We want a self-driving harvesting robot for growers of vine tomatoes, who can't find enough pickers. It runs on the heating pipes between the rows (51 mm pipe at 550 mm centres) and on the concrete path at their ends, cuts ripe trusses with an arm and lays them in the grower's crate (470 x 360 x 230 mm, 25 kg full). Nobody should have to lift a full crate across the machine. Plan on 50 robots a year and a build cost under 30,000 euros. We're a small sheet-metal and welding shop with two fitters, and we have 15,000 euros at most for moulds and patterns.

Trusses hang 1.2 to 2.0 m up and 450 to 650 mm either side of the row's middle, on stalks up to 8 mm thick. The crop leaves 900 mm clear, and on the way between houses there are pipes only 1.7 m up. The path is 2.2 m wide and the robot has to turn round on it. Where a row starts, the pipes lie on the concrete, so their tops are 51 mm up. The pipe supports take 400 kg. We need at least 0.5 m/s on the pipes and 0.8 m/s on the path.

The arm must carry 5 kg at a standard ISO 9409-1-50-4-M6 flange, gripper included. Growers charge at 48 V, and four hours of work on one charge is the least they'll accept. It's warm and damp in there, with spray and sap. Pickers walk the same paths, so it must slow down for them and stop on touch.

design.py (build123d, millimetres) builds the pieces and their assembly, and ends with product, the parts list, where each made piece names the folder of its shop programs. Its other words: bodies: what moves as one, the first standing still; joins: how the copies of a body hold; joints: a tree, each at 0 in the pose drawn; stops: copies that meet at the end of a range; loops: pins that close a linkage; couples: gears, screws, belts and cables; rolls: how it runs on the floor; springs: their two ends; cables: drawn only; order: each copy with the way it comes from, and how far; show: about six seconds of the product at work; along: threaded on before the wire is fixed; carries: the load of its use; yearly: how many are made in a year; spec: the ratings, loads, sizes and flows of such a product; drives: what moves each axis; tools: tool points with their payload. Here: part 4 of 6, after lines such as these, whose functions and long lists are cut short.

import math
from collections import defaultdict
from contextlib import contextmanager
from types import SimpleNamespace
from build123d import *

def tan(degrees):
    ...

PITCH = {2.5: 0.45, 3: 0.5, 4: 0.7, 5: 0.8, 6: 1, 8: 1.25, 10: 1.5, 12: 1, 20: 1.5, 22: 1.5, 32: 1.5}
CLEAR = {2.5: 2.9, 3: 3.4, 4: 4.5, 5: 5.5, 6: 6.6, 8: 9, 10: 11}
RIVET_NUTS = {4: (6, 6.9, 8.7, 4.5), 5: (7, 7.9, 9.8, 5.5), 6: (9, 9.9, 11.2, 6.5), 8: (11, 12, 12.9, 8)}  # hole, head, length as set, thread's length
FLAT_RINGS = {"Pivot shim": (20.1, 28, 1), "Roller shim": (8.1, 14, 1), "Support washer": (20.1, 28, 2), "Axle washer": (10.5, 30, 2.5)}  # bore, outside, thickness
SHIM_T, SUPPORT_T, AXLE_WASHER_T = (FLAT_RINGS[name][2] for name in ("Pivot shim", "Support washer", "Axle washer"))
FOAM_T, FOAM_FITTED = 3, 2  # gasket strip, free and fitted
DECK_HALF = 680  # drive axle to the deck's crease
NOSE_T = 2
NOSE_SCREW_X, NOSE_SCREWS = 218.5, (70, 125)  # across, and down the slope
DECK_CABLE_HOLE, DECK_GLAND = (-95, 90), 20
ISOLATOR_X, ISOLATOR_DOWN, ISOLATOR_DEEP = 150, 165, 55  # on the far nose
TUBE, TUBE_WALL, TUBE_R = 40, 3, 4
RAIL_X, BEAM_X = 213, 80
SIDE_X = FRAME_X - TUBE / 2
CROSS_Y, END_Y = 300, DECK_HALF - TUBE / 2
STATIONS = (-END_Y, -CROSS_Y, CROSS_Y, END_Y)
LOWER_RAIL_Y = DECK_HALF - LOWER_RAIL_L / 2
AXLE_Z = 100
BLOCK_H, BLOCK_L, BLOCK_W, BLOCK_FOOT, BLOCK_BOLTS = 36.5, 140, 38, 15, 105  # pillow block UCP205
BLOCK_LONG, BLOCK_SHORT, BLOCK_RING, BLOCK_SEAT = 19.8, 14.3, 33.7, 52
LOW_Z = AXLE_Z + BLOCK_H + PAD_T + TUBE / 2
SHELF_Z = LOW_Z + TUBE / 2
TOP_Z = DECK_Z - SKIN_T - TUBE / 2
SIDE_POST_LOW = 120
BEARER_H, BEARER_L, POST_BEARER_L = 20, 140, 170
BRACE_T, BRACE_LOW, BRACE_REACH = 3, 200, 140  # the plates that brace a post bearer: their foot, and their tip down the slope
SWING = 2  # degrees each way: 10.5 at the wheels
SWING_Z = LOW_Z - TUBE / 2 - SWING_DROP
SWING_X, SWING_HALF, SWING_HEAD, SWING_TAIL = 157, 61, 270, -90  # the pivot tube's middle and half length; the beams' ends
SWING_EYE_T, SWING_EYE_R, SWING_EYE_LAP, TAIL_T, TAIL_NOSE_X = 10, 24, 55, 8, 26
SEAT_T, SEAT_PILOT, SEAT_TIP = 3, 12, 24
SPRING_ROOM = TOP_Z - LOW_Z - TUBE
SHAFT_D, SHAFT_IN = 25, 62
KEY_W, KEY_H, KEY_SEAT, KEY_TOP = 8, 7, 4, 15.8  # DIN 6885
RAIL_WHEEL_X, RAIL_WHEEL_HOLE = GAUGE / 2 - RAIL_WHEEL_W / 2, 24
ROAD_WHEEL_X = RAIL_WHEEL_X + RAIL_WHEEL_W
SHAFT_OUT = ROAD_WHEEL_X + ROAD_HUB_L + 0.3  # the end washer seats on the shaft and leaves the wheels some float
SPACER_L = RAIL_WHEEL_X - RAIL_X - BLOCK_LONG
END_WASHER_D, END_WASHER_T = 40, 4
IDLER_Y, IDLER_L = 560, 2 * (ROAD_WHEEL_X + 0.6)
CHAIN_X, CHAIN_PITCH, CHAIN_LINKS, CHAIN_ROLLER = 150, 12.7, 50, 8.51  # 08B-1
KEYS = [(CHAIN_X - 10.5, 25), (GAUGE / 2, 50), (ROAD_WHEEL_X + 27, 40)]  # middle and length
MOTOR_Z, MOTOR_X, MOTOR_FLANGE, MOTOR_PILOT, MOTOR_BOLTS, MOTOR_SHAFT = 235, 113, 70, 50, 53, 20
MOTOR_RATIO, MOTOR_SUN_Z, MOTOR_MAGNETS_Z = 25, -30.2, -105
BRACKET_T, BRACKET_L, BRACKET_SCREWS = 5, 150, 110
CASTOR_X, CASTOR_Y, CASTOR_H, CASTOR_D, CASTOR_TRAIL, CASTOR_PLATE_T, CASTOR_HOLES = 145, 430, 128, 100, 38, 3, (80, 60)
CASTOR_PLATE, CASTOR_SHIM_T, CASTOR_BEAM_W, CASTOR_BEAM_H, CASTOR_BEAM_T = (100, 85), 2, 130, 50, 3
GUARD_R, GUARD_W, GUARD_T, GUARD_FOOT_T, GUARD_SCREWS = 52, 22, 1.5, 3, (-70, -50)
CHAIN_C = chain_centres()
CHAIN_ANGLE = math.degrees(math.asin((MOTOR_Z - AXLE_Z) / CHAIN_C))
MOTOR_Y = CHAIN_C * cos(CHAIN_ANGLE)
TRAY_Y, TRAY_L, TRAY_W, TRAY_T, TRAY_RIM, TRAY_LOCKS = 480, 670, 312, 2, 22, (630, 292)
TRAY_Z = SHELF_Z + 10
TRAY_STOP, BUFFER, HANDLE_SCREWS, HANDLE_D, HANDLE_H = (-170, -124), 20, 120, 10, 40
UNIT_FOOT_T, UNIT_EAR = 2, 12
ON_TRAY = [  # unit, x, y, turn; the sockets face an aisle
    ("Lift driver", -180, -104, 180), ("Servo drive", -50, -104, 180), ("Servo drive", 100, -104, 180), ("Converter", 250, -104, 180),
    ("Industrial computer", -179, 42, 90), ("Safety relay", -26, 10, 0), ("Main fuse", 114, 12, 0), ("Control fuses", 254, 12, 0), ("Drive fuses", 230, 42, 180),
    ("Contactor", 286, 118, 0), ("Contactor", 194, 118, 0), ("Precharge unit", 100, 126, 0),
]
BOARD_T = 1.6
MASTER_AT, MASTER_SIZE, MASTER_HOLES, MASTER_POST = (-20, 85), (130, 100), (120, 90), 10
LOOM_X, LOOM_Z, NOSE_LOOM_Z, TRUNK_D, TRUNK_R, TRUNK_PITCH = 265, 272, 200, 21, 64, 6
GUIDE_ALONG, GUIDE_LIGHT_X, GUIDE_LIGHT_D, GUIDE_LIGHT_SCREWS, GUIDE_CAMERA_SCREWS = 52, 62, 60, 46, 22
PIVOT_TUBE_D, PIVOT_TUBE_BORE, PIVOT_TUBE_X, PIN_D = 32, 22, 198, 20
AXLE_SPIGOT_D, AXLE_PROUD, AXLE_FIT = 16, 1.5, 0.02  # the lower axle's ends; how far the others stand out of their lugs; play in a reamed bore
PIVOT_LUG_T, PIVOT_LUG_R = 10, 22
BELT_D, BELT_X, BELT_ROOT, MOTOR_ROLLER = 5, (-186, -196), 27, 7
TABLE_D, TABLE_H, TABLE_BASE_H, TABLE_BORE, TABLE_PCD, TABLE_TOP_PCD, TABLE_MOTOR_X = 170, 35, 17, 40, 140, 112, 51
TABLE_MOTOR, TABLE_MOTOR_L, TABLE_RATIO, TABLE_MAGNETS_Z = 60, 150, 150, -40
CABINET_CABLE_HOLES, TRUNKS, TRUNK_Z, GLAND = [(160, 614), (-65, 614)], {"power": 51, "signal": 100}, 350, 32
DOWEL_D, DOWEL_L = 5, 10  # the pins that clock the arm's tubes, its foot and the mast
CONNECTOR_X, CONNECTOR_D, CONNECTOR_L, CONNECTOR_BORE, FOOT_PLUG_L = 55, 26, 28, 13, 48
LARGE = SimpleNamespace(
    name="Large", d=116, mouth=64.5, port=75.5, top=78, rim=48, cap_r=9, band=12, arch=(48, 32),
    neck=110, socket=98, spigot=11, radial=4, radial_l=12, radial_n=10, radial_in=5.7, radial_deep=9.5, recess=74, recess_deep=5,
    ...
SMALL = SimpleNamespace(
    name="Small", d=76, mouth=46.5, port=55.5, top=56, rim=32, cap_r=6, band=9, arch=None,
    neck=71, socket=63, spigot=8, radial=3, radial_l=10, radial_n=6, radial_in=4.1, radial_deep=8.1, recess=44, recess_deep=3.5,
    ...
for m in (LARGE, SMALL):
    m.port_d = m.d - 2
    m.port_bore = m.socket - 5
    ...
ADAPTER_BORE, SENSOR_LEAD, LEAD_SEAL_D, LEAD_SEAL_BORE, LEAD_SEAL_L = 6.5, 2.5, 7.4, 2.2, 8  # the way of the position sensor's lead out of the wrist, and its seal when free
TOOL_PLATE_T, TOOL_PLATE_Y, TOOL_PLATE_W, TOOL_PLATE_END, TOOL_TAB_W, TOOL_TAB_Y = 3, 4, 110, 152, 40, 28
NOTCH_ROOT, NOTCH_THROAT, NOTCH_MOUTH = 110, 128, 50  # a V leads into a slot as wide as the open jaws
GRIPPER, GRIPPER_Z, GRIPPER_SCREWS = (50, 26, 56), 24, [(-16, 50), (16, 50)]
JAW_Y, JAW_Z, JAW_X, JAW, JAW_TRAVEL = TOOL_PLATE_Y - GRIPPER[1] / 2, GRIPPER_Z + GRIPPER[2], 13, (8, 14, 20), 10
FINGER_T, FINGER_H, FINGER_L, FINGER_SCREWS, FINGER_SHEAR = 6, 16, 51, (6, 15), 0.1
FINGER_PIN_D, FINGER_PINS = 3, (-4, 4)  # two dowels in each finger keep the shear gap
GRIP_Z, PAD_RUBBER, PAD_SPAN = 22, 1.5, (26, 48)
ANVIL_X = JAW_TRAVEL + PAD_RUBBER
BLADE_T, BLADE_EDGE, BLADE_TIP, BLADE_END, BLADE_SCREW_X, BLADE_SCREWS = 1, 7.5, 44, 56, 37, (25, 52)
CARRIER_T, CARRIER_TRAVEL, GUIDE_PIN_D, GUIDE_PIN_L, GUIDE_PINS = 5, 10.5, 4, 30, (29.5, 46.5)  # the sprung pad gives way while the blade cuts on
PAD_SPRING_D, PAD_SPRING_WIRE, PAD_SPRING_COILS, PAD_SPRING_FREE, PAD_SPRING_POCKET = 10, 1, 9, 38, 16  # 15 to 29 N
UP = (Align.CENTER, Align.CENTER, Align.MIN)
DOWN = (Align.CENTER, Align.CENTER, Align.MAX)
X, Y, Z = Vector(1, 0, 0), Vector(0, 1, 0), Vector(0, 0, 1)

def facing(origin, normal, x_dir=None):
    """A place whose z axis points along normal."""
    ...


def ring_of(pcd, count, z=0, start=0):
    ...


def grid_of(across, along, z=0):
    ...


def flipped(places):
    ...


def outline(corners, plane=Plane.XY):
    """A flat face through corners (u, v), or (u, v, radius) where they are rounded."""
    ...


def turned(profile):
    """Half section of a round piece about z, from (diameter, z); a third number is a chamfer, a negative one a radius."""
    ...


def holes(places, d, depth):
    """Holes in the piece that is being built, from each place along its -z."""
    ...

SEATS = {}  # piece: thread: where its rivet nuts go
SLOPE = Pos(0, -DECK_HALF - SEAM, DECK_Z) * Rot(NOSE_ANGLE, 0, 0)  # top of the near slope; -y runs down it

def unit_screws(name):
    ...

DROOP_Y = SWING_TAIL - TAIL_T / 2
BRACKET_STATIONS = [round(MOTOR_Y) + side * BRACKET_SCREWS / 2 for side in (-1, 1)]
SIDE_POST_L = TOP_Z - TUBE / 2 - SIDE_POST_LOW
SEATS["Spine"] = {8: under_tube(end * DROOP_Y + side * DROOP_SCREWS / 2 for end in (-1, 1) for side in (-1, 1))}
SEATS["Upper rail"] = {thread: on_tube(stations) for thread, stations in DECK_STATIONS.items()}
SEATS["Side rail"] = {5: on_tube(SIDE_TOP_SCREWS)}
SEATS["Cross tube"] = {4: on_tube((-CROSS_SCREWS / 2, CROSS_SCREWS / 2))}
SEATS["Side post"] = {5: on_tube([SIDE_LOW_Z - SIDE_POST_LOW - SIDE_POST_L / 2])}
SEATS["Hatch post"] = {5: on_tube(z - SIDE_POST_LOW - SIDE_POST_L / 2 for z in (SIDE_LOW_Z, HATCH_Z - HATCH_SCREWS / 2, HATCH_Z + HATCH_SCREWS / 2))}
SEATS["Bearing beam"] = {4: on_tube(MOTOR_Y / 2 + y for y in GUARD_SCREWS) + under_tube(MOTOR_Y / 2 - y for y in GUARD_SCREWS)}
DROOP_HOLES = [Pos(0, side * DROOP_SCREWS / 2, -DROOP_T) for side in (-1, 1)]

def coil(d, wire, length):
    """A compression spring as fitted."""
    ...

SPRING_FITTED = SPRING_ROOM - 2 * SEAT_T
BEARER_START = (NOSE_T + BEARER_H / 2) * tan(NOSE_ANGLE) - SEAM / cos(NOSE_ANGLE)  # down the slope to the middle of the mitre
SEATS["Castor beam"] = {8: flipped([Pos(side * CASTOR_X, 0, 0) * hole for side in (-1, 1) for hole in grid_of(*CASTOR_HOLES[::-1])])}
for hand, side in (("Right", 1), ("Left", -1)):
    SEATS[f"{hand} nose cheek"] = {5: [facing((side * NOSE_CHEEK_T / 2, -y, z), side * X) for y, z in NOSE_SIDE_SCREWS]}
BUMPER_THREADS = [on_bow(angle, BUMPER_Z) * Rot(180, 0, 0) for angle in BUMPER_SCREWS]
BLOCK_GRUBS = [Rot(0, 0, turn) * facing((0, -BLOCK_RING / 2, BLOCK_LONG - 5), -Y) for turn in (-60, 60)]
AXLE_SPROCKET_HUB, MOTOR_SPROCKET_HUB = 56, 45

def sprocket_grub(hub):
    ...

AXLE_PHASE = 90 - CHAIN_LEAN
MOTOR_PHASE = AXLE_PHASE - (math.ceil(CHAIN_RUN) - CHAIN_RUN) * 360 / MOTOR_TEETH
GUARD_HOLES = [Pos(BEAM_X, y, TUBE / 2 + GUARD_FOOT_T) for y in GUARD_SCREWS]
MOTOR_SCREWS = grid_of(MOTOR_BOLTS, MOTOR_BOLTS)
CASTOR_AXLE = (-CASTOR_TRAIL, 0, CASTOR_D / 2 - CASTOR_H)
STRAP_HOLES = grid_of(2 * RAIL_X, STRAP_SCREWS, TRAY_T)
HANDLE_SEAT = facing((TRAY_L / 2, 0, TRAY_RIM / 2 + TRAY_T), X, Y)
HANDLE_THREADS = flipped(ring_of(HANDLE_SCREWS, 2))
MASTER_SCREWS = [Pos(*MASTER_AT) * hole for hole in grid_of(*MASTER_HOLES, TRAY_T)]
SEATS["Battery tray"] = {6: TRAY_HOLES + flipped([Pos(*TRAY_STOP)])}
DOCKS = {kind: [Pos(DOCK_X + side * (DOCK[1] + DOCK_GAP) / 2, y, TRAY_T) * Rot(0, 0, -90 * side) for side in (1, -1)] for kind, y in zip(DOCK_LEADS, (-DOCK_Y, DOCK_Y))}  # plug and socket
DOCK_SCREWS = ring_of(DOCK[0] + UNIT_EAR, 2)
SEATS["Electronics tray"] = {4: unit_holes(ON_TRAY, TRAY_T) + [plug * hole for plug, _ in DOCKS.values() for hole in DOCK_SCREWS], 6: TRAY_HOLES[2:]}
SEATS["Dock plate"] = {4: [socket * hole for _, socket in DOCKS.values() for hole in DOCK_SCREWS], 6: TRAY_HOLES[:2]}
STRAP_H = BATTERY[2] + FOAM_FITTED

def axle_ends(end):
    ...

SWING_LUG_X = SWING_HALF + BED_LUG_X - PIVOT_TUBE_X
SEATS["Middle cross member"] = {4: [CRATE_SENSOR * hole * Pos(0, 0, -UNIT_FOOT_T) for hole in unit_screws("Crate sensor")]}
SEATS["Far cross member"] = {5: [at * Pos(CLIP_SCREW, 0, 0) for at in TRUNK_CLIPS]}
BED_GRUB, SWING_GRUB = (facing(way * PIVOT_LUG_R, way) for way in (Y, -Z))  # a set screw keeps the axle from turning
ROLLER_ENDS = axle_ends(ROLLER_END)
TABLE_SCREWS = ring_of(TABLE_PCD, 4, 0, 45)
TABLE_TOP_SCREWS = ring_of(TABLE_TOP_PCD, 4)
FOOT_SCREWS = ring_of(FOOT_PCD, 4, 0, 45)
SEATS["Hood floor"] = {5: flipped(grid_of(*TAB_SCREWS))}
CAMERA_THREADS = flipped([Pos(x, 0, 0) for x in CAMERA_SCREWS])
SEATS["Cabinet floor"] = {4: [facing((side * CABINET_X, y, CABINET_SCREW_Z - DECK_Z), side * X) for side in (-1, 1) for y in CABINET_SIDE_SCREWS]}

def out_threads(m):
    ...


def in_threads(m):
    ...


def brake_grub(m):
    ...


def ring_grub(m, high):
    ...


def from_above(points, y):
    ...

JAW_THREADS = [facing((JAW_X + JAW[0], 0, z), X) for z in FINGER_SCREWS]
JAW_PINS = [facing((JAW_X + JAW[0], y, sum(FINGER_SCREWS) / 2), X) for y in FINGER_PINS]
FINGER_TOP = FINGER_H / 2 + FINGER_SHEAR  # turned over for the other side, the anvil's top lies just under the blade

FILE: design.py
FINGER_BACK = JAW_X + JAW[0]
BLADE_HOLES = [(BLADE_SCREW_X, z) for z in BLADE_SCREWS]
CARRIER_BACK = ANVIL_X + CARRIER_T
HEAD_X, HEAD_BACK, BLADE_ROOT_T = CARRIER_BACK + CARRIER_TRAVEL, CARRIER_BACK + GUIDE_PIN_L, 10
PAD_SPRING_Z = sum(GUIDE_PINS) / 2
PAD_SPRING_FITTED = CARRIER_TRAVEL + PAD_SPRING_POCKET


def on_jaw(x, zs, way=X):
    return [facing((x, 0, z), way) for z in zs]


def make_gripper_finger():
    """The anvil."""
    out = FINGER_BACK + FINGER_T
    with BuildPart() as finger:
        extrude(outline([(FINGER_BACK, 1), (out, 1), (out, FINGER_L, 6), (ANVIL_X, FINGER_L, 2), (ANVIL_X, GRIP_Z + 1), (FINGER_BACK, GRIP_Z + 1, 2.8)], Plane.XZ.offset(-FINGER_TOP)), FINGER_H)
        holes(on_jaw(out, FINGER_SCREWS), CLEAR[4], FINGER_T + 0.1)
        holes([Pos(FINGER_T, 0, 0) * hole for hole in JAW_PINS], FINGER_PIN_D, FINGER_T + 0.1)
    return finger.part


def make_blade_finger():
    """Carries the blade, and guides the sprung pad under it."""
    out = FINGER_BACK + BLADE_ROOT_T
    with BuildPart() as finger:
        extrude(outline([(FINGER_BACK, 1), (out, 1), (out, GRIP_Z, 2.8), (HEAD_BACK, GRIP_Z, 2), (HEAD_BACK, BLADE_END, 3), (HEAD_X, BLADE_END, 2), (HEAD_X, GRIP_Z, 2.8), (FINGER_BACK, GRIP_Z, 2)],
                        Plane.XZ.offset(-FINGER_TOP)), FINGER_H)
        holes(on_jaw(out, FINGER_SCREWS), CLEAR[4], BLADE_ROOT_T + 0.1)
        holes([Pos(BLADE_ROOT_T, 0, 0) * hole for hole in JAW_PINS], FINGER_PIN_D, BLADE_ROOT_T + 0.1)
        holes(on_jaw(HEAD_BACK, GUIDE_PINS), GUIDE_PIN_D + 0.1, HEAD_BACK - HEAD_X + 0.1)
        holes(on_jaw(HEAD_X, [PAD_SPRING_Z], -X), PAD_SPRING_D + 0.5, PAD_SPRING_POCKET)
        holes(from_above(BLADE_HOLES, FINGER_TOP), 3, FINGER_H + 1)
    return finger.part


def make_pad_carrier():
    start = 2 * PAD_SPRING_Z - FINGER_L
    with BuildPart() as carrier:
        extrude(outline([(ANVIL_X, start), (CARRIER_BACK, start), (CARRIER_BACK, FINGER_L), (ANVIL_X, FINGER_L, 2)], Plane.XZ), FINGER_H / 2 - 0.5, both=True)
        holes(on_jaw(CARRIER_BACK, GUIDE_PINS), 3, CARRIER_T + 1)
    return carrier.part


def make_pad_spring():
    return coil(PAD_SPRING_D, PAD_SPRING_WIRE, PAD_SPRING_FITTED)


def make_shoulder_screw():
    d, top = GUIDE_PIN_D - 0.01, GUIDE_PIN_L + 3
    return screw(3, CARRIER_T - 0.5, [(3, 0), (d, 0), (d, GUIDE_PIN_L), (7, GUIDE_PIN_L), (7, top, 0.3)], 2, top, 1.5)


def make_finger_pad():
    with BuildPart() as pad:
        with Locations((ANVIL_X, 0, sum(PAD_SPAN) / 2)):
            Box(PAD_RUBBER, FINGER_H - 2, PAD_SPAN[1] - PAD_SPAN[0], align=(Align.MAX, Align.CENTER, Align.CENTER))
    return pad.part


BLADE_ANGLE = 20


def blade_blank():
    """Lies on z = 0, with its edge along y; its slanted end carries on the V of the plates."""
    back, slant = BLADE_SCREW_X + 5, (NOTCH_MOUTH / 2 - JAW_TRAVEL) / (TOOL_PLATE_END - NOTCH_THROAT)
    with BuildPart() as blank:
        extrude(outline([(BLADE_EDGE, 1 - GRIP_Z), (back, 1 - GRIP_Z, 2), (back, -BLADE_END, 2), (BLADE_EDGE + slant * (BLADE_END - BLADE_TIP), -BLADE_END, 2), (BLADE_EDGE, -BLADE_TIP)]), BLADE_T)
        holes([Pos(x, -z, BLADE_T) for x, z in BLADE_HOLES], CLEAR[3], BLADE_T + 1)
    return blank.part


def make_stalk_blade():
    with BuildPart() as blade:
        add(blade_blank())
        extrude(outline([(BLADE_EDGE, 0), (BLADE_EDGE + BLADE_T / tan(BLADE_ANGLE), BLADE_T), (BLADE_EDGE, BLADE_T)], Plane.XZ), BLADE_END, mode=Mode.SUBTRACT)
    return blade.part


# ======== Standard fasteners
CAP_HEAD = {2.5: (4.5, 2), 3: (5.5, 2.5), 4: (7, 3), 5: (8.5, 4), 6: (10, 5), 8: (13, 6), 10: (16, 8)}  # head and key
BUTTON_HEAD = {3: (5.7, 1.65, 2), 4: (7.6, 2.2, 2.5), 5: (9.5, 2.75, 3), 6: (10.5, 3.3, 4), 8: (14, 4.4, 5)}  # head, height and key
NUTS = {3: (5.5, 2.4), 4: (7, 3.2), 6: (10, 5.2), 8: (13, 6.8), 10: (16, 8.4), 12: (18, 6), 20: (26, 5), 22: (28, 5), 32: (41, 7)}  # across flats and height
LOCK_NUT_H = 5
WASHERS = {6: (6.4, 12, 1.6), 8: (8.4, 16, 1.6), 10: (10.5, 20, 2)}


def screw(d, length, head, key, top, deep):
    with BuildPart() as body:
        revolve(turned([(0, -length), (d, -length, 0.1 * d), *head, (0, top)]), Axis.Z)
        with BuildSketch(Plane.XY.offset(top)):
            RegularPolygon(key / 2, 6, major_radius=False)
        extrude(amount=-deep, mode=Mode.SUBTRACT)
    return body.part


def make_cap_screw(d, length):
    head, key = CAP_HEAD[d]
    return screw(d, length, [(d, 0), (head, 0), (head, d, 0.1 * d)], key, d, 0.55 * d)


def make_button_screw(d, length):
    head, high, key = BUTTON_HEAD[d]
    return screw(d, length, [(d, 0), (head, 0), (head, 0.15 * high), (0.85 * head, 0.55 * high), (1.3 * key, high)], key, high, 0.6 * high)


def make_countersunk_screw(d, length):
    return screw(d, length, [(d, -0.62 * d), (2.24 * d, 0)], BUTTON_HEAD[d][2], 0, 0.4 * d)


def make_set_screw(d, length):
    return screw(d, length, [(d, 0)], d / 2, 0, 0.4 * d)


def make_lock_nut():
    flats, _ = NUTS[4]
    with BuildPart() as nut:
        add(make_nut(4))
        Cylinder(flats / 2 - 0.1, LOCK_NUT_H, align=UP)  # the collar that holds the nylon ring
        Hole(4 / 2)
    return nut.part


def make_nut(d):
    flats, high = NUTS[d]
    with BuildPart() as nut:
        with BuildSketch():
            RegularPolygon(flats / 2, 6, major_radius=False)
            Circle(d / 2, mode=Mode.SUBTRACT)
        extrude(amount=high)
    return nut.part


def make_rivet_nut(d):
    """As set, without the collar that folds up behind the wall"""
    hole, head, length, thread = RIVET_NUTS[d]
    neck = 0.8 * hole
    with BuildPart() as nut:
        revolve(turned([(neck, 0), (head, 0), (hole, (hole - head) / 2), (hole, -length, 0.4), (d, -length), (d, thread - length), (neck, thread - length)]), Axis.Z)
    return nut.part


def flat_ring(bore, outside, thick):
    with BuildPart() as washer:
        Cylinder(outside / 2, thick, align=UP)
        Hole(bore / 2)
    return washer.part


def make_washer(d):
    return flat_ring(*WASHERS[d])


def make_flat_ring(name):
    return flat_ring(*FLAT_RINGS[name])


def make_dowel_pin(size, length):
    d = size + 0.01  # m6
    with BuildPart() as pin:
        revolve(turned([(0, 0), (d, 0, size / 10), (d, length, size / 10), (0, length)]), Axis.Z)
    return pin.part


def make_clinch_stud():
    """Its head is pressed flush into the sheet and is left out"""
    with BuildPart() as stud:
        revolve(turned([(0, 0), (4, 0), (4, 10, 0.45), (0, 10)]), Axis.Z)
    return stud.part


STUD_L = {3: 5, 4: 8}


def make_standoff(d, length):
    with BuildPart() as post:
        with BuildSketch():
            RegularPolygon(CAP_HEAD[d][0] / 2, 6, major_radius=False)
        extrude(amount=length)
        Cylinder(d / 2, STUD_L[d], align=DOWN)
        holes([Pos(0, 0, length)], d, STUD_L[d] + 0.5)
    return post.part


# ======== What each piece is
BLUE, ORANGE, ARM_ORANGE, GREY, FRAME_GREY = "#14589c paint", "#d8431a paint", "#e8741c paint", "#c9d1d6 paint", "dark grey paint"
STEEL, SHEET, ALUMINIUM = "mild steel S235", "steel DC01", "aluminium 6061-T6"
PIECES = {}


def made(material, finish, *names):
    for name in names:
        PIECES[name] = {"folder": name.lower().replace(" ", "_"), "material": material, "finish": finish}


def bought(name, what, material, finish, grams, *threads, **more):
    PIECES[name] = {"bought": what, "material": material, "finish": finish, "grams": grams, **more}
    if threads:
        PIECES[name]["threads"] = [thread for some in threads for thread in some]


def tapped(places, d, depth, male=False):
    return [{"male": male, "d": d, "pitch": PITCH[d], "from": list(place.position), "to": list((place * Pos(0, 0, -depth)).position)} for place in places]


def barrel(d, length):
    return tapped([Pos()], d, length, male=True)


made(STEEL, FRAME_GREY, "Spine", "Lower rail", "Upper rail", "Side rail", "End tube", "Cross tube", "Outrigger", "Upright", "Side post", "Bearing pad", "Nose bearer", "Castor beam", "Tray runner",
     "Hatch post", "Post bearer", "Bearer brace", "Swing lug", "Swing tube", "Swing eye", "Swing tail", "Bearing beam", "Spring beam")
made(SHEET, BLUE, "Deck", "Near nose slope", "Far nose slope", "Nose front", "Nose hook", "Right nose cheek", "Left nose cheek")
made("aluminium 5052-H32", GREY, "Side panel", "Hatch panel", "Side hatch")
made(STEEL, "zinc steel", "Motor bracket", "Crush sleeve", "End washer", "Wheel spacer", "Rail wheel", "Droop stop")
made("steel C45", "zinc steel", "Drive shaft")
made("hardened shaft steel", "zinc steel", "Idler axle")
made("hardened shaft steel", "chrome", "Pivot axle", "Bed axle", "Swing axle")
made("spring steel", "zinc steel", "Swing spring")
made("acetal (POM)", "white plastic", "Spring seat")
made("PA6", "white plastic", "Idler wheel")
made("galvanised steel DX51D", "zinc steel", "Battery strap", "Guidance plate", "Cabinet floor", "Castor shim", "Dock plate")
made("PA12", "black plastic", "Mast plug")
made(SHEET, FRAME_GREY, "Guard band", "Inner guard cheek", "Outer guard cheek", "Guard foot")
made("FR4", "green plastic", "Master board", "Large drive board", "Small drive board")
made(STEEL, ORANGE, "Base strip", "Base plate", "Track", "Anchor plate", "Anchor lug", "Post plate", "Post rim", "Post foot", "Scissor leg", "Leg eye", "Pivot tube", "Pivot collar", "Centre sleeve",
     "Lever tube", "Lever lug", "Right guide", "Left guide", "Near cross member", "Middle cross member", "Far cross member", "Pivot lug", "Crate stop",
     "Bridge top", "Bridge cheek", "Bridge foot", "Turntable plate", "Mast foot", "Mast post", "Lower mast rung", "Upper mast rung", "Mast panel", "Mast gusset", "Hood tab", "Tab gusset", "Cabinet bar")
made(SHEET, ORANGE, "Hood", "Hood floor", "Hood back", "Cabinet shell", "Cabinet side")
made("stainless steel 304", ORANGE, "Long roller stub", "Short roller stub")
made("stainless steel 420", "blackened steel", "Centre pin")
made("steel C45", "blackened steel", "Track roller")
made("alloy steel 42CrMo4", "grey steel", "Actuator pin")
made("aluminium A356", ARM_ORANGE, "Large joint housing", "Small joint housing", "Elbow")
made(ALUMINIUM, ARM_ORANGE, "Upper arm cone", "Upper arm tube", "Forearm cone", "Forearm tube")
made(ALUMINIUM, "black paint", "Arm foot")
made(ALUMINIUM, "#3a3b3e paint", "Tool flange")
made(ALUMINIUM, "aluminium", "Gripper adapter", "Gripper finger", "Blade finger", "Pad carrier")
made("stainless steel 304", "stainless steel", "Pad spring")
made("aluminium 5052-H32", "aluminium", "Battery tray", "Electronics tray", "Gripper top plate", "Gripper guard")
made("rubber NBR", "black rubber", "Finger pad")
made("foam", "black rubber", "Battery pad", "Large cap gasket", "Small cap gasket")  # closed-cell EPDM
made("stainless steel 420", "bright steel", "Stalk blade")

bought("Bumper", "pressure-sensitive safety edge 40 x 35, rubber on a curved aluminium carrier, two channels", "aluminium", "black rubber", 950, tapped(BUMPER_THREADS, 5, 11))
bought("Data socket", "RJ45 panel socket IP67, M20", "zinc", "nickel", 35, barrel(20, 22))
bought("Data socket cap", "dust cap on a cord for a panel socket", "rubber", "black rubber", 3)
bought("Charging socket", "charging socket 60 V 20 A with lid, M20", "zinc", "nickel", 60, barrel(20, 24))
bought("Power button", "panel push button 22 mm, latching, lit 24 V", "stainless steel 304", "stainless steel", 35, barrel(22, 30))
bought("Reset button", "panel push button 22 mm, momentary, 1 NO", "stainless steel 304", "stainless steel", 35, barrel(22, 30))
bought("Brake release switch", "key switch 22 mm, spring return, 2 NO, 24 V 5 A", "zinc", "nickel", 60, barrel(22, 30))
bought("Battery isolator", "battery isolator switch 80 V 100 A, IP67, M32, for a padlock", "PA6-GF30", "red plastic", 160, barrel(GLAND, 20))
bought("Hexagon plug", "screw plug M20 x 1.5 with hexagon collar", "PA6", "black plastic", 7, barrel(20, 12))
bought("Status lamp", "LED panel lamp 12 mm, 24 V", "brass", "#8d9aa5 plastic", 10, barrel(12, 20))
bought("Blanking plug", "screw plug M20 x 1.5", "PA6", "black plastic", 6, barrel(20, 12))
bought("Ultrasonic sensor", "ultrasonic safety sensor M20, 24 V, 2 m, lobe 120 x 60 degrees, self-testing", "PBT-GF30", "black plastic", 25, barrel(20, 26))
bought("Stop button", "emergency stop button 22 mm, 40 mm head, twist release, 2 NC", "PA6", "red plastic", 56, barrel(22, 20))
PIECES["Panel nut M12"] = {"bought": "ISO4035 M12x1"}
for d in (20, 22, GLAND):
    bought(f"Panel nut M{d}", f"panel nut M{d} x {PITCH[d]}", "brass", "nickel", round(d * d / 60), tapped([Pos(0, 0, NUTS[d][1])], d, NUTS[d][1]))
for d, (hole, _, length, thread) in RIVET_NUTS.items():
    bought(f"Rivet nut M{d}", f"knurled rivet nut M{d} with small countersunk head, for walls to 3", "zinc steel", "zinc steel", round(hole * hole * length / 330, 1), tapped([Pos(0, 0, thread - length)], d, thread))
bought("Grommet", "rubber grommet for a 12 mm hole, 12 x 8, 2 mm panel", "rubber", "black rubber", 0.7, flexible=True)
bought("Cabinet gland", "cable gland M32 x 1.5, nylon, with its seal for a conduit of 21 or an insert for eight leads", "PA6", "black plastic", 32, barrel(GLAND, 9))
bought("Deck gland", "cable gland M20 x 1.5, nylon, with a reducing seal for 5 to 9", "PA6", "black plastic", 12, barrel(DECK_GLAND, 9))
bought("Trunk clip", f"rubber-lined steel cable clip for a conduit of {TRUNK_D}, screw M5", "zinc steel", "black rubber", 9)
bought("Tube plug", "ribbed insert for square tube 40 x 3, flush", "LDPE", "black plastic", 5)
bought("Antenna", "Wi-Fi puck antenna 48, stud M12, with coaxial lead", "ABS", "black plastic", 40, barrel(12, 14))
UCP205 = "cast-iron pillow block unit, type UCP205, sealed insert with two set screws, bore 25"
bought("Pillow block", UCP205, "cast iron", "green paint", 610)
bought("Pillow block outer ring", UCP205, "bearing steel 100Cr6", "bright steel", 105)
bought("Pillow block inner ring", UCP205, "bearing steel 100Cr6", "bright steel", 86, tapped(BLOCK_GRUBS, 6, (BLOCK_RING - SHAFT_D) / 2))
for _, length in KEYS:
    bought(f"Key 8x7x{length}", f"parallel key DIN 6885 A 8 x 7 x {length}", "steel C45", "bright steel", round(0.42 * length))
DRIVE_WHEEL = "polyurethane drive wheel 200 x 50, bore 25, keyway 8, 850 kg"
bought("Road wheel centre", DRIVE_WHEEL, "cast iron", "grey paint", 3000)
bought("Road wheel tyre", DRIVE_WHEEL, "rubber", "#b5651d plastic", 500)
bought("Axle sprocket", "sprocket 08B-1, 19 teeth, bore 25, keyway 8", "steel C45", "steel", 520, tapped([sprocket_grub(AXLE_SPROCKET_HUB)], 6, (AXLE_SPROCKET_HUB - SHAFT_D) / 2))
bought("Motor sprocket", "sprocket 08B-1, 15 teeth, bore 20, keyway 6", "steel C45", "steel", 341, tapped([sprocket_grub(MOTOR_SPROCKET_HUB)], 6, (MOTOR_SPROCKET_HUB - MOTOR_SHAFT) / 2))
bought("Drive chain", "roller chain 08B-1, simplex, 50 pitches", "steel", "grey steel", 445)
SERVO = f"brushless servo gear motor 48 V 400 W, 1.27 N m, 3000 rpm, with encoder, 1.5 N m brake and planetary gearbox {MOTOR_RATIO} to 1"
bought("Travel motor", SERVO, "aluminium", "black paint", 2720, tapped(MOTOR_SCREWS, 6, 12))
bought("Travel motor rotor", SERVO, "steel with neodymium magnets", "bright steel", 380)
bought("Travel motor shaft", SERVO, "steel", "bright steel", 200)
CASTOR = "plate swivel castor 128 high, polyurethane wheel 100 x 32, holes 80 x 60, 150 kg"
bought("Castor plate", CASTOR, "zinc steel", "zinc steel", 295)
bought("Castor fork", CASTOR, "zinc steel", "zinc steel", 304)
bought("Castor wheel", CASTOR, "rubber", "grey plastic", 198)
bought("Battery", "lithium iron phosphate battery 48 V 40 Ah, 60 A, 120 A peak, with fuse, protection board and thermistor", "steel", "black paint", 18500)
bought("Tray handle", f"bow handle {HANDLE_SCREWS} x {HANDLE_H}, round bar {HANDLE_D}, tapped M5", "aluminium", "aluminium", 36, tapped(HANDLE_THREADS, 5, 12))
bought("Tray buffer", f"rubber buffer {BUFFER} x {BUFFER} with a stud M6 x 18", "rubber", "black rubber", 14, barrel(6, 18))
for name, what, finish, grams in (
    ("Industrial computer", "fanless industrial computer 24 V 45 W with GPU, Ethernet and CAN", "dark grey paint", 1400),
    ("Servo drive", "servo drive 48 V, 10 A, 30 A peak, with brake output and release input, safe torque off, safely limited speed and safe direction", "black paint", 380),
    ("Converter", "DC converter 48 V to 24 V, 20 A, with remote on and off", "aluminium", 560), ("Lift driver", "brushed motor driver 48 V 10 A, CAN, with enable input", "black paint", 140),
    ("Contactor", "DC contactor 80 V 100 A, coil 24 V, with mirror contact", "black plastic", 300), ("Precharge unit", "precharge relay with resistor 10 ohm 50 W, coil 24 V", "aluminium", 80),
    ("Safety relay", "configurable two-channel safety relay 24 V, PL d, for stop buttons, safety edges and ultrasonic safety sensors, with contactor feedback and manual reset", "yellow plastic", 260),
    ("Main fuse", "fuse block 80 V with minus bar, 63 A and 15 A", "black plastic", 110), ("Radio router", "Wi-Fi router 24 V with Ethernet switch and two PoE ports", "grey paint", 160),
    ("Drive fuses", "fuse block 80 V with minus bar, three fuses of 20 A, one of 15 A and one of 10 A", "black plastic", 150), ("Control fuses", "fuse block 32 V with minus bar, five blade fuses of 3 and 5 A", "black plastic", 90),
    ("Dump valve", "solenoid valve 3/2, normally closed and venting, G1/8, 24 V", "aluminium", 110),
    ("Tag reader", "RFID floor tag reader 24 V, RS-485", "black plastic", 210), ("Arm controller", "robot arm controller 48 V 600 W, CAN", "grey paint", 4800),
    ("Compressor", "oil-free air compressor 24 V 60 W, 6 bar, with receiver and pressure switch", "black paint", 1500),
    ("Air valve", "solenoid valve 5/2, G1/8, 24 V", "aluminium", 150), ("Turntable driver", "servo drive 48 V, 10 A, 30 A peak, with brake output", "black paint", 160),
    ("Tilt sensor", "two-axis inclinometer 24 V, RS-485", "black paint", 150), ("Crate sensor", "diffuse photoelectric sensor with bracket, 10 to 60 V, 100 mm", "black plastic", 40),
):
    bought(name, what, "aluminium", finish, grams)
for kind, contacts, grams in (("Power", "2 contacts of 100 A, 10 of 40 A and 24 of 10 A", 220), ("Signal", "100 contacts of 4 A, with shielded pairs for USB and Ethernet", 170)):
    bought(f"{kind} dock plug", f"modular drawer connector, plug with guide pins, {contacts}", "PA6-GF30", "grey plastic", grams)
    bought(f"{kind} dock socket", f"modular drawer connector, finger-safe socket that floats 2 mm, {contacts}", "PA6-GF30", "grey plastic", grams)
bought("Guidance camera", "board camera 1.3 MP with wide lens, cased, USB", "aluminium", "black paint", 60, tapped(ring_of(GUIDE_CAMERA_SCREWS, 2), 3, 6))
bought("Ring light", "LED ring light 60, 24 V 3 W", "aluminium", "white plastic", 55, tapped(ring_of(GUIDE_LIGHT_SCREWS, 2), 3, 6))
bought("Pivot bush", "flanged composite bush 20 x 23 x 21.5, flange 30", "mild steel strip with sintered bronze and PTFE lining", "tin-plated steel", 20)
bought("Pivot shim", "shim washer DIN 988, 20 x 28 x 1", "stainless steel 304", "stainless steel", 2.4)
bought("Roller shim", "shim washer DIN 988, 8 x 14 x 1", "stainless steel 304", "stainless steel", 0.8)
bought("Support washer", "hardened support washer DIN 988, S 20 x 28 x 2", "spring steel", "blackened steel", 4.7)
bought("Axle washer", "large washer ISO 7093, 10.5 x 30 x 2.5", "zinc steel", "zinc steel", 12)
bought("Circlip", "external circlip DIN 471, 20 x 1.2", "spring steel", "blackened steel", 1.3, flexible=True)
bought("Snap ring", "external snap ring for a shaft of 12, 1 thick", "spring steel", "blackened steel", 0.55, flexible=True)
ACTUATOR = "electric linear actuator 48 V, 10000 N, 5 mm/s, stroke 200, self-locking, with end switches and encoder"
bought("Lift actuator", ACTUATOR, "aluminium and zinc", "aluminium", 2025)
bought("Lift actuator motor", ACTUATOR, "steel", "black paint", 1190)
bought("Lift actuator rod", ACTUATOR, "stainless steel", "chrome", 1285)
for name, what, shell, axle in (("Idle roller", "conveyor roller 38 x 412, stainless, two ball bearings, axle 12 tapped M8", 640, 390),
                                ("Driven roller", "conveyor roller 38 x 412, stainless, two belt grooves, two ball bearings, axle 12 tapped M8", 640, 390),
                                ("Motor roller", "motorised conveyor roller 38 x 412, brushless gear motor 48 V 40 W, 2 N m, 100 rpm, with spring-applied brake, encoder and driver", 640, 1100)):
    bought(name, what, "stainless steel 304", "chrome", shell)
    bought(name + " axle", what, "steel", "blackened steel", axle, tapped(ROLLER_ENDS, 8, 16))
bought("Roller belt", f"round belt {BELT_D} x 270, polyurethane", "TPU", "green plastic", 6)  # drawn as fitted, stretched by a ninth
bought("Crate", "stacking crate 470 x 360 x 230", "PP", "#0b62b4 plastic", 1500, prop=True)
ROTARY_TABLE = f"hollow rotary table 170 with crossed roller bearing, gearbox {TABLE_RATIO} to 1, servo motor 48 V 400 W 1.27 N m, absolute multi-turn encoder and 1.5 N m brake"
bought("Turntable", ROTARY_TABLE, "aluminium", "grey steel", 3540, tapped(flipped(TABLE_SCREWS), 8, 14))
bought("Turntable rotor", ROTARY_TABLE, "steel with neodymium magnets", "bright steel", 360)
bought("Turntable output", ROTARY_TABLE, "steel", "grey steel", 2400, tapped([Pos(0, 0, TABLE_H) * hole for hole in FOOT_SCREWS], 8, 16), tapped([Pos(0, 0, TABLE_H) * hole for hole in TABLE_TOP_SCREWS], 5, 10))
bought("Fruit camera", "industrial colour camera 5 MP, Ethernet with PoE, with 8 mm lens and foot", "aluminium", "black paint", 290, tapped(CAMERA_THREADS, 4, 9))
PIECES["Lock nut M4"] = {"bought": "ISO10511 M4"}
bought("Filter fan", "filter fan 92, 24 V 2 W, blowing inward, 16 m3/h through its outlet filter", "ABS", "#cfc8bc plastic", 110)
bought("Outlet filter", "outlet filter 92, louvred grille with mat", "ABS", "#cfc8bc plastic", 40)
bought("Foot connector", "cable outlet M20, male and female, with spanner flats", "zinc", "black paint", 70, barrel(20, 9), tapped([Pos(0, 0, CONNECTOR_L)], 20, 11))
bought("Foot plug", "conduit fitting M20 with strain relief and an insert for two leads and two hoses", "brass", "nickel", 90, barrel(20, 9))
bought("Tool socket", "tool socket M8 with its cap", "brass", "nickel", 5, barrel(8, 7))
bought("Lead seal", f"ribbed single-wire seal, silicone, for a bore of {ADAPTER_BORE} and a lead of {SENSOR_LEAD}", "silicone", "black rubber", 0.3)
GRIPPER_UNIT = "rack and pinion gripper, twin pneumatic cylinder bore 16, 90 N a jaw at 6 bar, stroke 20, with position sensor"
bought("Air gripper", GRIPPER_UNIT, "aluminium", "#4a4d52 paint", 200, tapped(from_above(GRIPPER_SCREWS, TOOL_PLATE_Y), 4, 9))
bought("Gripper jaw", GRIPPER_UNIT, "stainless steel", "bright steel", 22, tapped(JAW_THREADS, 4, JAW[0]))
bought("Gripper pinion", GRIPPER_UNIT, "steel", "bright steel", 1)
bought("Shoulder screw", f"shoulder screw {GUIDE_PIN_D} x {GUIDE_PIN_L}, thread M3", "stainless steel 303", "stainless steel", 4, barrel(3, CARRIER_T - 0.5))
PIECES["Dowel pin"] = {"bought": "ISO2338 6x14"}
PIECES["Dowel pin 5x10"] = {"bought": f"ISO2338 {DOWEL_D}x{DOWEL_L}", "finish": "stainless steel"}
PIECES["Dowel pin 3x10"] = {"bought": f"ISO2338 {FINGER_PIN_D}x{DOWEL_L}", "finish": "stainless steel"}
PIECES["Clinch stud"] = {"bought": "STUD M4x10"}

for m, gear, motor, brake, grams in (
    (LARGE, "strain wave reducer, hollow hat unit 25, high torque, 120 to 1, 87 N m at 2000 rpm, 140 N m mean, bore 25, with crossed roller bearing", "frameless torque motor 85 x 13, bore 51, 1.4 N m, 48 V, Hall sensors",
     "spring-applied hollow brake 1.5 N m, 24 V, bore 25, 72 x 18", (980, 360, 150, 164, 84, 120, 290, 45, 22, 3.6)),
    (SMALL, "strain wave reducer, hollow hat unit 14, high torque, 100 to 1, 10 N m, bore 15, with crossed roller bearing", "frameless torque motor 50 x 8, bore 26, 0.25 N m, 48 V, Hall sensors",
     "spring-applied hollow brake 0.3 N m, 24 V, bore 17, 44 x 11", (300, 90, 55, 40, 22, 33, 70, 16, 8, 2)),
):
    made(ALUMINIUM, "aluminium", *(f"{m.name} {piece}" for piece in ("output flange", "cable tube", "bearing plate")))
    made("aluminium 7075-T6", "aluminium", f"{m.name} rotor shaft")
    made("PA12", "#232426 plastic", f"{m.name} joint cap")
    made("rubber EPDM", "black rubber", f"{m.name} joint band")
    bought(f"{m.name} reducer housing", gear, "alloy steel", "grey steel", grams[0])
    bought(f"{m.name} reducer output", gear, "bearing steel", "bright steel", grams[1], tapped(out_threads(m), m.out_screw, 9.5))
    bought(f"{m.name} wave generator", gear, "alloy steel", "bright steel", grams[2], tapped(in_threads(m), m.in_screw, m.in_z - m.gear_top - 0.3))
    bought(f"{m.name} stator stack", motor, "laminated silicon steel", "steel", grams[3])
    bought(f"{m.name} stator coils", motor, "copper, potted", "copper", grams[4])
    bought(f"{m.name} motor rotor", motor, "steel ring with neodymium magnets", "nickel", grams[5])
    bought(f"{m.name} brake", brake, "steel", "zinc steel", grams[6])
    bought(f"{m.name} brake disc", brake, "steel", "blackened steel", grams[7], tapped([brake_grub(m)], 3, 4))
    for ring, share in (("inner", 0.4), ("outer", 0.6)):
        bought(f"{m.name} bearing {ring} ring", f"thin-section ball bearing {m.bearing}-2RS, {m.shaft} x {m.race} x {m.race_w}", "bearing steel 100Cr6", "bright steel", round(share * grams[8]))
        bought(f"{m.name} tube bearing {ring} ring", f"thin-section ball bearing {m.tip_bearing}-ZZ, {m.tube_tip} x {m.tip_race} x {m.tip_w}", "bearing steel 100Cr6", "bright steel", round(share * grams[9], 1))
    bought(f"{m.name} lead sleeve", f"silicone sleeving {m.lead + 1.4} x 0.6", "silicone", "white rubber", 0.1)
    bought(f"{m.name} wave washer", f"wave washer for a bearing of {m.race}", "spring steel", "blackened steel", 1)
    bought(f"{m.name} joint seal", f"axial lip seal {m.pocket:.0f} x {m.seal_bore}, NBR", "rubber NBR", "black rubber", round(m.pocket * m.seal_w / 60))
    for ring, what, seat, high in (("motor", "reflective code wheel", m.shaft, m.wheel_top - m.wheel_z), ("output", "magnetic encoder ring, magnetised across its diameter,", m.tube_tip, m.ring_t)):
        bought(f"{m.name} {ring} encoder ring", f"{what} {m.ring_d} x {seat}, on a hub for a set screw", "aluminium", "black plastic", m.ring_d / 4, tapped([ring_grub(m, high)], 3, (m.ring_d - seat) / 2))


# ======== Where each copy goes, on which body, and in which order
PLACES, PLACE = defaultdict(list), {}
BODIES = defaultdict(list, chassis=[])
JOINS, JOINTS, STOPS, SPRINGS, COUPLES, DRIVES, LOOPS, ORDER, CABLES = [], [], [], [], [], [], [], [], []
bench = [ORDER]  # the steps of the groups that are being built
carrier = ["chassis"]  # the body that takes new copies
SIDES = {"right": 1, "left": -1}
HALF_TURNS = (Pos(), Rot(0, 0, 180))


def add_copy(piece, at, body=None):
    PLACES[piece].append(at)
    name = f"{piece}-{len(PLACES[piece])}"
    PLACE[name] = at
    BODIES[body or carrier[-1]].append(name)
    return name


def axis_of(at, local=Z):
    return (at * Pos(local)).position - at.position


def rounded(vector):
    return [round(v, 4) + 0.0 for v in vector]


def step(copies, way=None, travel=None, **how):
    """Puts copies in from that way; without one they are the first of their group."""
    bench[-1].append({"put": copies, **({"from": rounded(way), "travel": travel} if way is not None else {}), **how})


def fit(piece, at, way=None, travel=60, body=None, joined=(), by="weld", **how):
    """One copy, put in along its own z unless told otherwise."""
    name = add_copy(piece, at, body)
    if "path" in how or "in_place" in how or not bench[-1]:
        step([name], **how)
    else:
        step([name], axis_of(at) if way is None else way, travel, **how)
    JOINS.extend([name, other, by] for other in joined)
    return name


def fit_all(piece, places, travel):
    """Like copies along their own z; those that go the same way go in one step."""
    ways = defaultdict(list)
    for at in places:
        ways[tuple(rounded(axis_of(at)))].append(add_copy(piece, at))
    for way, copies in ways.items():
        step(copies, way, travel)
    return [name for copies in ways.values() for name in copies]


@contextmanager
def group(name, way=None, travel=100, **how):
    """What is built aside and then put in as one."""
    bench.append([])
    yield
    steps = bench.pop()
    first = not any("put" in earlier for earlier in bench[-1])
    bench[-1].append({"group": name, "steps": steps})
    step(["@" + name], None if first else way, travel, **how)


@contextmanager
def on(body):
    carrier.append(body)
    yield
    carrier.pop()


STANDARDS = {"Cap screw": "ISO4762", "Button screw": "ISO7380", "Countersunk screw": "ISO10642", "Set screw": "ISO4026"}


def screw_named(kind, d, length, finish="stainless steel", dry=False):
    piece = f"{kind} M{d}x{length}" + ("" if dry else " with thread lock")
    PIECES.setdefault(piece, {"bought": f"{STANDARDS[kind]} M{d}x{length}", "finish": finish})
    return piece


def screws(kind, d, length, places, finish="stainless steel", travel=None):
    return fit_all(screw_named(kind, d, length, finish), places, travel or length + 2)


def washers(d, places):
    """Lays washers, and gives the places on top of them."""
    PIECES[f"Washer M{d}"] = {"bought": f"ISO7089 M{d}"}
    fit_all(f"Washer M{d}", places, 10)
    return [at * Pos(0, 0, WASHERS[d][2]) for at in places]


def nuts(d, places):
    PIECES[f"Nut M{d}"] = {"bought": f"ISO4032 M{d}"}
    fit_all(f"Nut M{d}", places, 14)


def rivet_nuts(*hosts):
    """Sets the nuts of those copies, after their coat."""
    seats = [(host, d, PLACE[host] * at) for host in hosts for d, places in SEATS[host.rpartition("-")[0]].items() for at in places]
    ways = defaultdict(list)
    for host, d, at in seats:
        nut = add_copy(f"Rivet nut M{d}", at)
        ways[tuple(rounded(axis_of(at)))].append(nut)
        JOINS.append([nut, host, "crimp"])
    for way, copies in ways.items():
        step(copies, way, 16)


def standoffs(d, length, places):
    bought(f"Standoff M{d}x{length}", f"male-female hexagon standoff M{d} x {length} + {STUD_L[d]}, brass", "brass", "nickel", round(0.025 * d * d * length, 1),
           barrel(d, STUD_L[d]), tapped([Pos(0, 0, length)], d, STUD_L[d] + 0.5))
    fit_all(f"Standoff M{d}x{length}", places, STUD_L[d] + 4)


def panel_mount(piece, at, thread, panel, **how):
    fit(piece, at)
    fit(f"Panel nut M{thread}", at * Pos(0, 0, -panel) * Rot(180, 0, 0), travel=ISOLATOR_DEEP if piece == "Battery isolator" else 45, **how)


def mount_unit(name, at):
    fit(name, at)
    screws("Cap screw", 4, 12, [at * hole for hole in unit_screws(name)])


def bush(at, host):
    return fit("Pivot bush", at, travel=30, joined=[host], by="press")


def dowels(places, way, *hosts):
    for at in places:
        fit("Dowel pin 5x10", at, axis_of(at, way), DOWEL_L + 2, joined=hosts, by="press")


def spring_between(copy, length, lower, upper):
    """Lists a compression spring; the body that its z = 0 end bears on comes first."""
    SPRINGS.append({"copy": copy, "from": [lower, rounded(PLACE[copy].position)], "to": [upper, rounded((PLACE[copy] * Pos(0, 0, length)).position)]})


def joint(name, parent, child, at, kind="hinge", **more):
    """A joint along or about the z axis of at."""
    JOINTS.append({"name": name, "type": kind, "on": parent, "moves": child, "at": rounded(at.position), "axis": rounded(axis_of(at)), **more})


def across(x, y, z, side=1):
    """A place whose z axis points across the robot, outward on that side."""
    return facing((side * x, y, z), side * X, Y)


# ---- Frame
ALONG = Rot(0, 0, 90)

with group("frame"):
    spine = fit("Spine", Pos(0, 0, LOW_Z) * ALONG)
    cross, rails, uprights, side_posts, upper_rails, swing_lugs = {}, {}, {}, {}, {}, defaultdict(list)
    for end, turn in zip((1, -1), HALF_TURNS):
        cross[end] = fit("Cross tube", Pos(0, end * CROSS_Y, LOW_Z) * Rot(180, 0, 0), Z, joined=[spine])
        for side in (1, -1):
            rails[side, end] = fit("Lower rail", Pos(side * RAIL_X, end * LOWER_RAIL_Y, LOW_Z) * turn * ALONG, Z, joined=[cross[end]])
            fit("Bearing pad", Pos(side * RAIL_X, end * IDLER_Y, AXLE_Z + BLOCK_H) * ALONG, -Z, joined=[rails[side, end]])
        fit("Cross tube", Pos(0, end * END_Y, LOW_Z) * Rot(-90 * end, 0, 0), Z, joined=[rails[1, end], rails[-1, end]])
        fit("Castor beam", Pos(0, end * CASTOR_Y, CASTOR_H + CASTOR_SHIM_T), -Z, joined=[rails[1, end], rails[-1, end]])
        for out, tube in ((-1, cross[end]), (1, rails[end, end])):
            swing_lugs[end].append(fit("Swing lug", turn * Pos(SWING_X + out * (SWING_LUG_X + PIVOT_LUG_T / 2), CROSS_Y, SWING_Z), -Z, joined=[tube]))
    for side in (1, -1):
        for y in STATIONS:
            rail = rails[side, math.copysign(1, y)]
            outrigger = fit("Outrigger", Pos(side * (RAIL_X + SIDE_X) / 2, y, LOW_Z), side * X, joined=[rail])
            side_posts[side, y] = fit("Hatch post" if side > 0 and y > 0 else "Side post", facing((side * SIDE_X, y, SIDE_POST_LOW + SIDE_POST_L / 2), side * X, Z), joined=[outrigger])
            uprights[side, y] = fit("Upright", facing((side * RAIL_X, y, (LOW_Z + TOP_Z) / 2), X, Z), Z, joined=[rail])
    for y, turn in zip(STATIONS, 2 * HALF_TURNS):
        fit("Tray runner", Pos(0, y, TRAY_Z) * turn * Pos(0, TUBE / 2, 0), Z, 120, joined=[post[side, y] for post in (uprights, side_posts) for side in (1, -1)])
    side_rails = {side: fit("Side rail", facing((side * SIDE_X, 0, TOP_Z), side * X, Y), Z, joined=[side_posts[side, y] for y in STATIONS]) for side in (1, -1)}
    end_tubes = [fit("End tube", Pos(0, y, TOP_Z), joined=[*side_rails.values(), uprights[1, y], uprights[-1, y]]) for y in (-END_Y, END_Y)]
    for side in (1, -1):
        upper_rails[side] = fit("Upper rail", Pos(side * RAIL_X, 0, TOP_Z) * ALONG, joined=[*end_tubes, uprights[side, -CROSS_Y], uprights[side, CROSS_Y]])
        mitre = SLOPE * Pos(0, -BEARER_START, -NOSE_T - BEARER_H / 2) * Rot(0, 0, -90)
        fit("Nose bearer", HALF_TURNS[1] * Pos(side * NOSE_SCREW_X, 0, 0) * mitre, Y, joined=end_tubes[1:])
        bearer = fit("Post bearer", Pos(side * RAIL_X, 0, 0) * mitre, -Y, joined=end_tubes[:1])
        for out in (-1, 1):
            fit("Bearer brace", Pos(side * RAIL_X + out * (TUBE + BRACE_T) / 2, 0, 0), -Y, joined=[bearer, end_tubes[0], uprights[side, -END_Y]])
rivet_nuts(*(copy for copy in PLACE if copy.rpartition("-")[0] in SEATS))
for (side, end), rail in rails.items():
    for tube, x, y, z, way in ((rail, RAIL_X, DECK_HALF, LOW_Z, end), (rail, RAIL_X, CROSS_Y - TUBE / 2, LOW_Z, -end), (side_rails[side], SIDE_X, DECK_HALF, TOP_Z, end)):
        fit("Tube plug", facing((side * x, end * y, z), way * Y, X), travel=14, joined=[tube], by="press")


# ---- Running gear
def lock_ring(centre):
    for at in BLOCK_GRUBS:
        head = centre * at * Pos(0, 0, 5 - (BLOCK_RING - SHAFT_D) / 2)
        fit(screw_named("Set screw", 6, 5), head, path=[rounded(axis_of(head) * 5), rounded(axis_of(centre) * 6), rounded(axis_of(head) * 60)])


def end_screw(at):
    fit("End washer", at)
    screws("Cap screw", 10, 25, [at * Pos(0, 0, END_WASHER_T)], "blackened steel")


def hang_axle(piece, at, lug_x, lugs, grub):
    """Shims take up the gap between welded lugs, and the axle goes through them all. Gives the places on its end washers."""
    for end in axle_ends(lug_x - SHIM_T):
        fit("Pivot shim", at * end, axis_of(grub), 50)
    fit(piece, at, axis_of(at, -Z), 2 * (lug_x + PIVOT_LUG_T) + 10)
    for lug in lugs:
        screws("Set screw", 5, PIVOT_LUG_R - PIN_D // 2, [PLACE[lug] * grub * Pos(0, 0, -AXLE_FIT / 2)])
    ends = [at * end for end in axle_ends(lug_x + PIVOT_LUG_T + AXLE_PROUD)]
    fit_all("Axle washer", ends, 10)
    return [end * Pos(0, 0, AXLE_WASHER_T) for end in ends]


def swing_frame(swing, side, turn):
    """Hangs one side's swing frame in its lugs, under its spring and over its droop stop."""
    pivot = turn * across(SWING_X, CROSS_Y, SWING_Z)
    floor = turn * Pos(RAIL_X, 0, SHELF_Z)
    upper_seat = fit("Spring seat", floor * Pos(0, 0, SPRING_ROOM) * Rot(180, 0, 0), travel=10, joined=[upper_rails[side]], by="press")
    with group(swing, -Z, 200), on(swing):
        with group(f"{swing} weldment"):
            tube, beams = fit("Swing tube", pivot), []
            for piece, x, out in (("Bearing beam", BEAM_X, -1), ("Spring beam", RAIL_X, 1)):
                eye = fit("Swing eye", turn * Pos(x - out * (TUBE + SWING_EYE_T) / 2, CROSS_Y, SWING_Z), out * side * X, joined=[tube])
                beams.append(fit(piece, turn * Pos(x, 0, LOW_Z) * ALONG, out * side * X, joined=[eye]))
                fit("Bearing pad", turn * Pos(x, 0, AXLE_Z + BLOCK_H) * ALONG, -Z, joined=beams[-1:])
            tail = fit("Swing tail", turn * Pos(0, DROOP_Y, LOW_Z), -side * Y, joined=beams)
        rivet_nuts(beams[0])
        for beam in beams:
            fit("Tube plug", PLACE[beam] * facing(SWING_HEAD * X, X, Y), travel=14, joined=[beam], by="press")
        for end in (1, -1):
            bush(pivot * facing(end * SWING_HALF * Z, end * Z), tube)
        lower_seat = fit("Spring seat", floor, travel=10, joined=beams[1:], by="press")
        spring = fit("Swing spring", floor * Pos(0, 0, SEAT_T))
    screws("Cap screw", 10, 25, hang_axle("Swing axle", pivot, SWING_LUG_X, swing_lugs[side], SWING_GRUB), "blackened steel")
    stop = fit("Droop stop", turn * Pos(0, DROOP_Y, LOW_Z - TUBE / 2), -Z)
    screws("Cap screw", 8, 20, flipped([PLACE[stop] * hole for hole in DROOP_HOLES]))
    joint(swing, "chassis", swing, pivot, range=[-SWING, SWING], holds_by="load")  # it droops where the ground falls away under its wheel
    STOPS.extend({"joint": swing, "at": at, "between": pair} for at, pair in ((SWING, [tail, stop]), (-SWING, [lower_seat, upper_seat])))
    spring_between(spring, SPRING_FITTED, swing, "chassis")


WHEELS = []
for (hand, side), turn in zip(SIDES.items(), HALF_TURNS):
    swing, wheel, pinion, rotor = f"{hand} swing", f"{hand} drive", f"{hand} motor", f"{hand} motor rotor"
    swing_frame(swing, side, turn)
    carrier.append(swing)
    plane = turn * facing((CHAIN_X, 0, AXLE_Z), X, Y) * Rot(0, 0, CHAIN_ANGLE)  # of the chain
    axle = plane * Pos(0, 0, -CHAIN_X) * Rot(0, 0, AXLE_PHASE)
    face = turn * facing((MOTOR_X, MOTOR_Y, MOTOR_Z), X, Y)
    shaft = plane * Pos(CHAIN_C, 0, MOTOR_X - CHAIN_X) * Rot(0, 0, MOTOR_PHASE)
    keys = [axle * facing((SHAFT_D / 2 - KEY_SEAT, 0, middle), X, Z) for middle, _ in KEYS]
    bolts = [turn * Pos(BEAM_X, y, SHELF_Z) for y in BRACKET_STATIONS]
    fit_all("Crush sleeve", bolts, 60)
    with group(f"{hand} gear motor", Z, 200):
        fit("Motor bracket", turn * Pos(BEAM_X, MOTOR_Y, SHELF_Z))
        motor = [add_copy("Travel motor", face), add_copy("Travel motor rotor", face, rotor), add_copy("Travel motor shaft", shaft, pinion)]
        step(motor, -side * X, 100)
        screws("Cap screw", 6, 16, [face * Pos(0, 0, BRACKET_T) * hole for hole in MOTOR_SCREWS])
        with on(pinion):
            hub = shaft * Pos(0, 0, CHAIN_X - MOTOR_X) * Rot(180, 0, 0)
            small_sprocket = fit("Motor sprocket", hub, side * X)
            screws("Set screw", 6, 10, [hub * sprocket_grub(MOTOR_SPROCKET_HUB) * Pos(0, 0, 10 - (MOTOR_SPROCKET_HUB - MOTOR_SHAFT) / 2)])
    screws("Cap screw", 8, 60, washers(8, [at * Pos(0, 0, BRACKET_T) for at in bolts]))
    nuts(8, washers(8, flipped([at * Pos(0, 0, -TUBE) for at in bolts])))
    centres = [facing((side * x, 0, AXLE_Z), side * X, side * Y) for x in (BEAM_X, RAIL_X)]
    feet = [facing((side * x, 0, AXLE_Z + BLOCK_H), -Z, Y) for x in (BEAM_X, RAIL_X)]
    with group(f"{hand} axle", -Z, 250), on(wheel):
        fit("Drive shaft", axle)
        fit(f"Key 8x7x{KEYS[0][1]}", keys[0], travel=20)
        hub = axle * Pos(0, 0, CHAIN_X) * Rot(180, 0, 0)
        big_sprocket = fit("Axle sprocket", hub, -side * X, 130)
        screws("Set screw", 6, 10, [hub * sprocket_grub(AXLE_SPROCKET_HUB) * Pos(0, 0, 10 - (AXLE_SPROCKET_HUB - SHAFT_D) / 2)])
        for foot, centre, way in zip(feet, centres, (-side * X, side * X)):
            step([add_copy("Pillow block", foot, swing), add_copy("Pillow block outer ring", centre, swing), add_copy("Pillow block inner ring", centre)], way, 200)
            lock_ring(centre)
        fit("Wheel spacer", axle * Pos(0, 0, RAIL_WHEEL_X - SPACER_L), travel=150)
        for at, (_, length) in zip(keys[1:], KEYS[1:]):
            fit(f"Key 8x7x{length}", at, travel=20)
        fit("Rail wheel", axle * Pos(0, 0, RAIL_WHEEL_X), travel=130)
        tyre = [add_copy(piece, axle * Pos(0, 0, ROAD_WHEEL_X)) for piece in ("Road wheel centre", "Road wheel tyre")]
        step(tyre, side * X, 80)
        end_screw(axle * Pos(0, 0, SHAFT_OUT))
    screws("Cap screw", 10, 30, washers(10, [foot * Pos(end * BLOCK_BOLTS / 2, 0, BLOCK_FOOT) for foot in feet for end in (-1, 1)]), "blackened steel")
    chain = fit("Drive chain", plane, in_place="opened")
    for which, roll in (("upper", 0), ("lower", 180)):
        half = turn * Pos(0, MOTOR_Y / 2, LOW_Z) * Rot(roll, 0, 0)
        case = half * Pos(CHAIN_X, 0, 0) * Rot(CHAIN_ANGLE, 0, 0)
        with group(f"{hand} {which} chain guard", path=[rounded(axis_of(case) * GUARD_R), rounded(axis_of(half) * 250)]):
            band = fit("Guard band", case)
            for piece, out in (("Outer guard cheek", 1), ("Inner guard cheek", -1)):
                cheek = fit(piece, case * Pos(out * (GUARD_W + GUARD_T) / 2, 0, 0), out * side * X, joined=[band])
            fit("Guard foot", half, -side * X, joined=[cheek])
        screws("Button screw", 4, 12, [half * hole for hole in GUARD_HOLES])
    carrier.pop()
    joint(wheel, swing, wheel, across(RAIL_X, 0, AXLE_Z, side) * Rot(0, 90 - 90 * side, 0))
    for body in (pinion, rotor):
        joint(body, swing, body, Pos(face.position) * Rot(0, 90, 0))
    COUPLES.append({"follows": pinion, "drive": wheel, "between": [small_sprocket, big_sprocket], "belt": chain})
    COUPLES.append({"follows": rotor, "drive": pinion, "ratio": MOTOR_RATIO, "between": motor[1:], "unit": True})
    DRIVES.append({"joint": wheel, "by": motor[:2], "rated": 36, "peak": 100, "speed": 570, "brake": True})
    WHEELS.append([wheel, tyre[1]])

for end, y in (("near", -IDLER_Y), ("far", IDLER_Y)):
    idler = f"{end} idler"
    feet = [facing((side * RAIL_X, y, AXLE_Z + BLOCK_H), -Z, Y) for side in (1, -1)]
    with group(f"{end} idler axle", -Z, 200), on(idler):
        fit("Idler axle", across(0, y, AXLE_Z))
        for side, foot in zip((1, -1), feet):
            centre = facing((side * RAIL_X, y, AXLE_Z), side * X, side * Y)
            step([add_copy("Pillow block", foot, "chassis"), add_copy("Pillow block outer ring", centre, "chassis"), add_copy("Pillow block inner ring", centre)], side * X, 130)
            lock_ring(centre)
            fit("Wheel spacer", across(RAIL_WHEEL_X - SPACER_L, y, AXLE_Z, side), travel=90)
            fit("Idler wheel", across(RAIL_WHEEL_X, y, AXLE_Z, side), travel=80)
            end_screw(across(IDLER_L / 2, y, AXLE_Z, side))
    screws("Cap screw", 10, 30, washers(10, [foot * Pos(k * BLOCK_BOLTS / 2, 0, BLOCK_FOOT) for foot in feet for k in (-1, 1)]), "blackened steel")
    joint(idler, "chassis", idler, across(0, y, AXLE_Z))
    for hand, side in SIDES.items():
        fork, roller = f"{end} {hand} castor", f"{end} {hand} castor wheel"
        at = Pos(side * CASTOR_X, math.copysign(CASTOR_Y, y), CASTOR_H) * ALONG
        hub = at * facing(CASTOR_AXLE, -Y)
        castor = [add_copy("Castor plate", at), add_copy("Castor fork", at, fork), add_copy("Castor wheel", hub, roller)]
        fit("Castor shim", at, -Z, 150)
        step(castor, -Z, 150)
        screws("Button screw", 8, 20, flipped([at * hole for hole in grid_of(*CASTOR_HOLES, -CASTOR_PLATE_T)]), travel=CASTOR_H + 20)
        joint(fork, "chassis", fork, at, holds_by="load")
        joint(roller, fork, roller, hub)
        WHEELS.append([roller, castor[2]])

# ---- Trays and sensors under the deck
BATTERY_TRAY, ELECTRONICS_TRAY = Pos(0, -TRAY_Y, TRAY_Z), Pos(0, TRAY_Y, TRAY_Z)


def tray_with_handle(piece, at):
    rivet_nuts(fit(piece, at))
    fit("Tray handle", at * HANDLE_SEAT)
    screws("Cap screw", 5, 10, [at * HANDLE_SEAT * hole * Pos(0, 0, TRAY_T) for hole in HANDLE_THREADS])


def mount_docks(half, k):
    for kind, halves in DOCKS.items():
        at = PLACE[fit(f"{kind} dock {half}", ELECTRONICS_TRAY * halves[k])]
        screws("Cap screw", 4, 12, [at * Pos(0, 0, UNIT_FOOT_T) * hole for hole in DOCK_SCREWS])


with group("battery drawer", X, 760):
    tray_with_handle("Battery tray", BATTERY_TRAY)
    fit("Battery", BATTERY_TRAY * Pos(0, 0, TRAY_T))
    for hand, side in SIDES.items():
        with group(f"{hand} battery strap", Z):
            strap = fit("Battery strap", BATTERY_TRAY * Pos(side * RAIL_X, 0, TRAY_T))
            fit("Battery pad", PLACE[strap] * Pos(0, 0, STRAP_H - FOAM_T), -Z, 100, joined=[strap], by="glue")
    screws("Button screw", 6, 12, flipped([BATTERY_TRAY * hole * Pos(0, 0, -TRAY_T) for hole in STRAP_HOLES]))
    nuts(6, [BATTERY_TRAY * hole * Pos(0, 0, TRAY_T) for hole in STRAP_HOLES])
fit("Tray buffer", BATTERY_TRAY * Pos(*TRAY_STOP) * Rot(180, 0, 0), travel=20)
with group("dock plate", -X, 120):
    rivet_nuts(fit("Dock plate", ELECTRONICS_TRAY))
    mount_docks("socket", 1)
with group("electronics drawer", X, 760):
    tray_with_handle("Electronics tray", ELECTRONICS_TRAY)
    mount_docks("plug", 0)
    for name, x, y, turn in ON_TRAY:
        mount_unit(name, ELECTRONICS_TRAY * Pos(x, y, TRAY_T) * Rot(0, 0, turn))
    standoffs(3, MASTER_POST, [ELECTRONICS_TRAY * hole for hole in MASTER_SCREWS])
    nuts(3, flipped([ELECTRONICS_TRAY * hole * Pos(0, 0, -TRAY_T) for hole in MASTER_SCREWS]))
    fit("Master board", ELECTRONICS_TRAY * Pos(*MASTER_AT, TRAY_T + MASTER_POST))
    screws("Cap screw", 3, 6, [ELECTRONICS_TRAY * hole * Pos(0, 0, MASTER_POST + BOARD_T) for hole in MASTER_SCREWS])
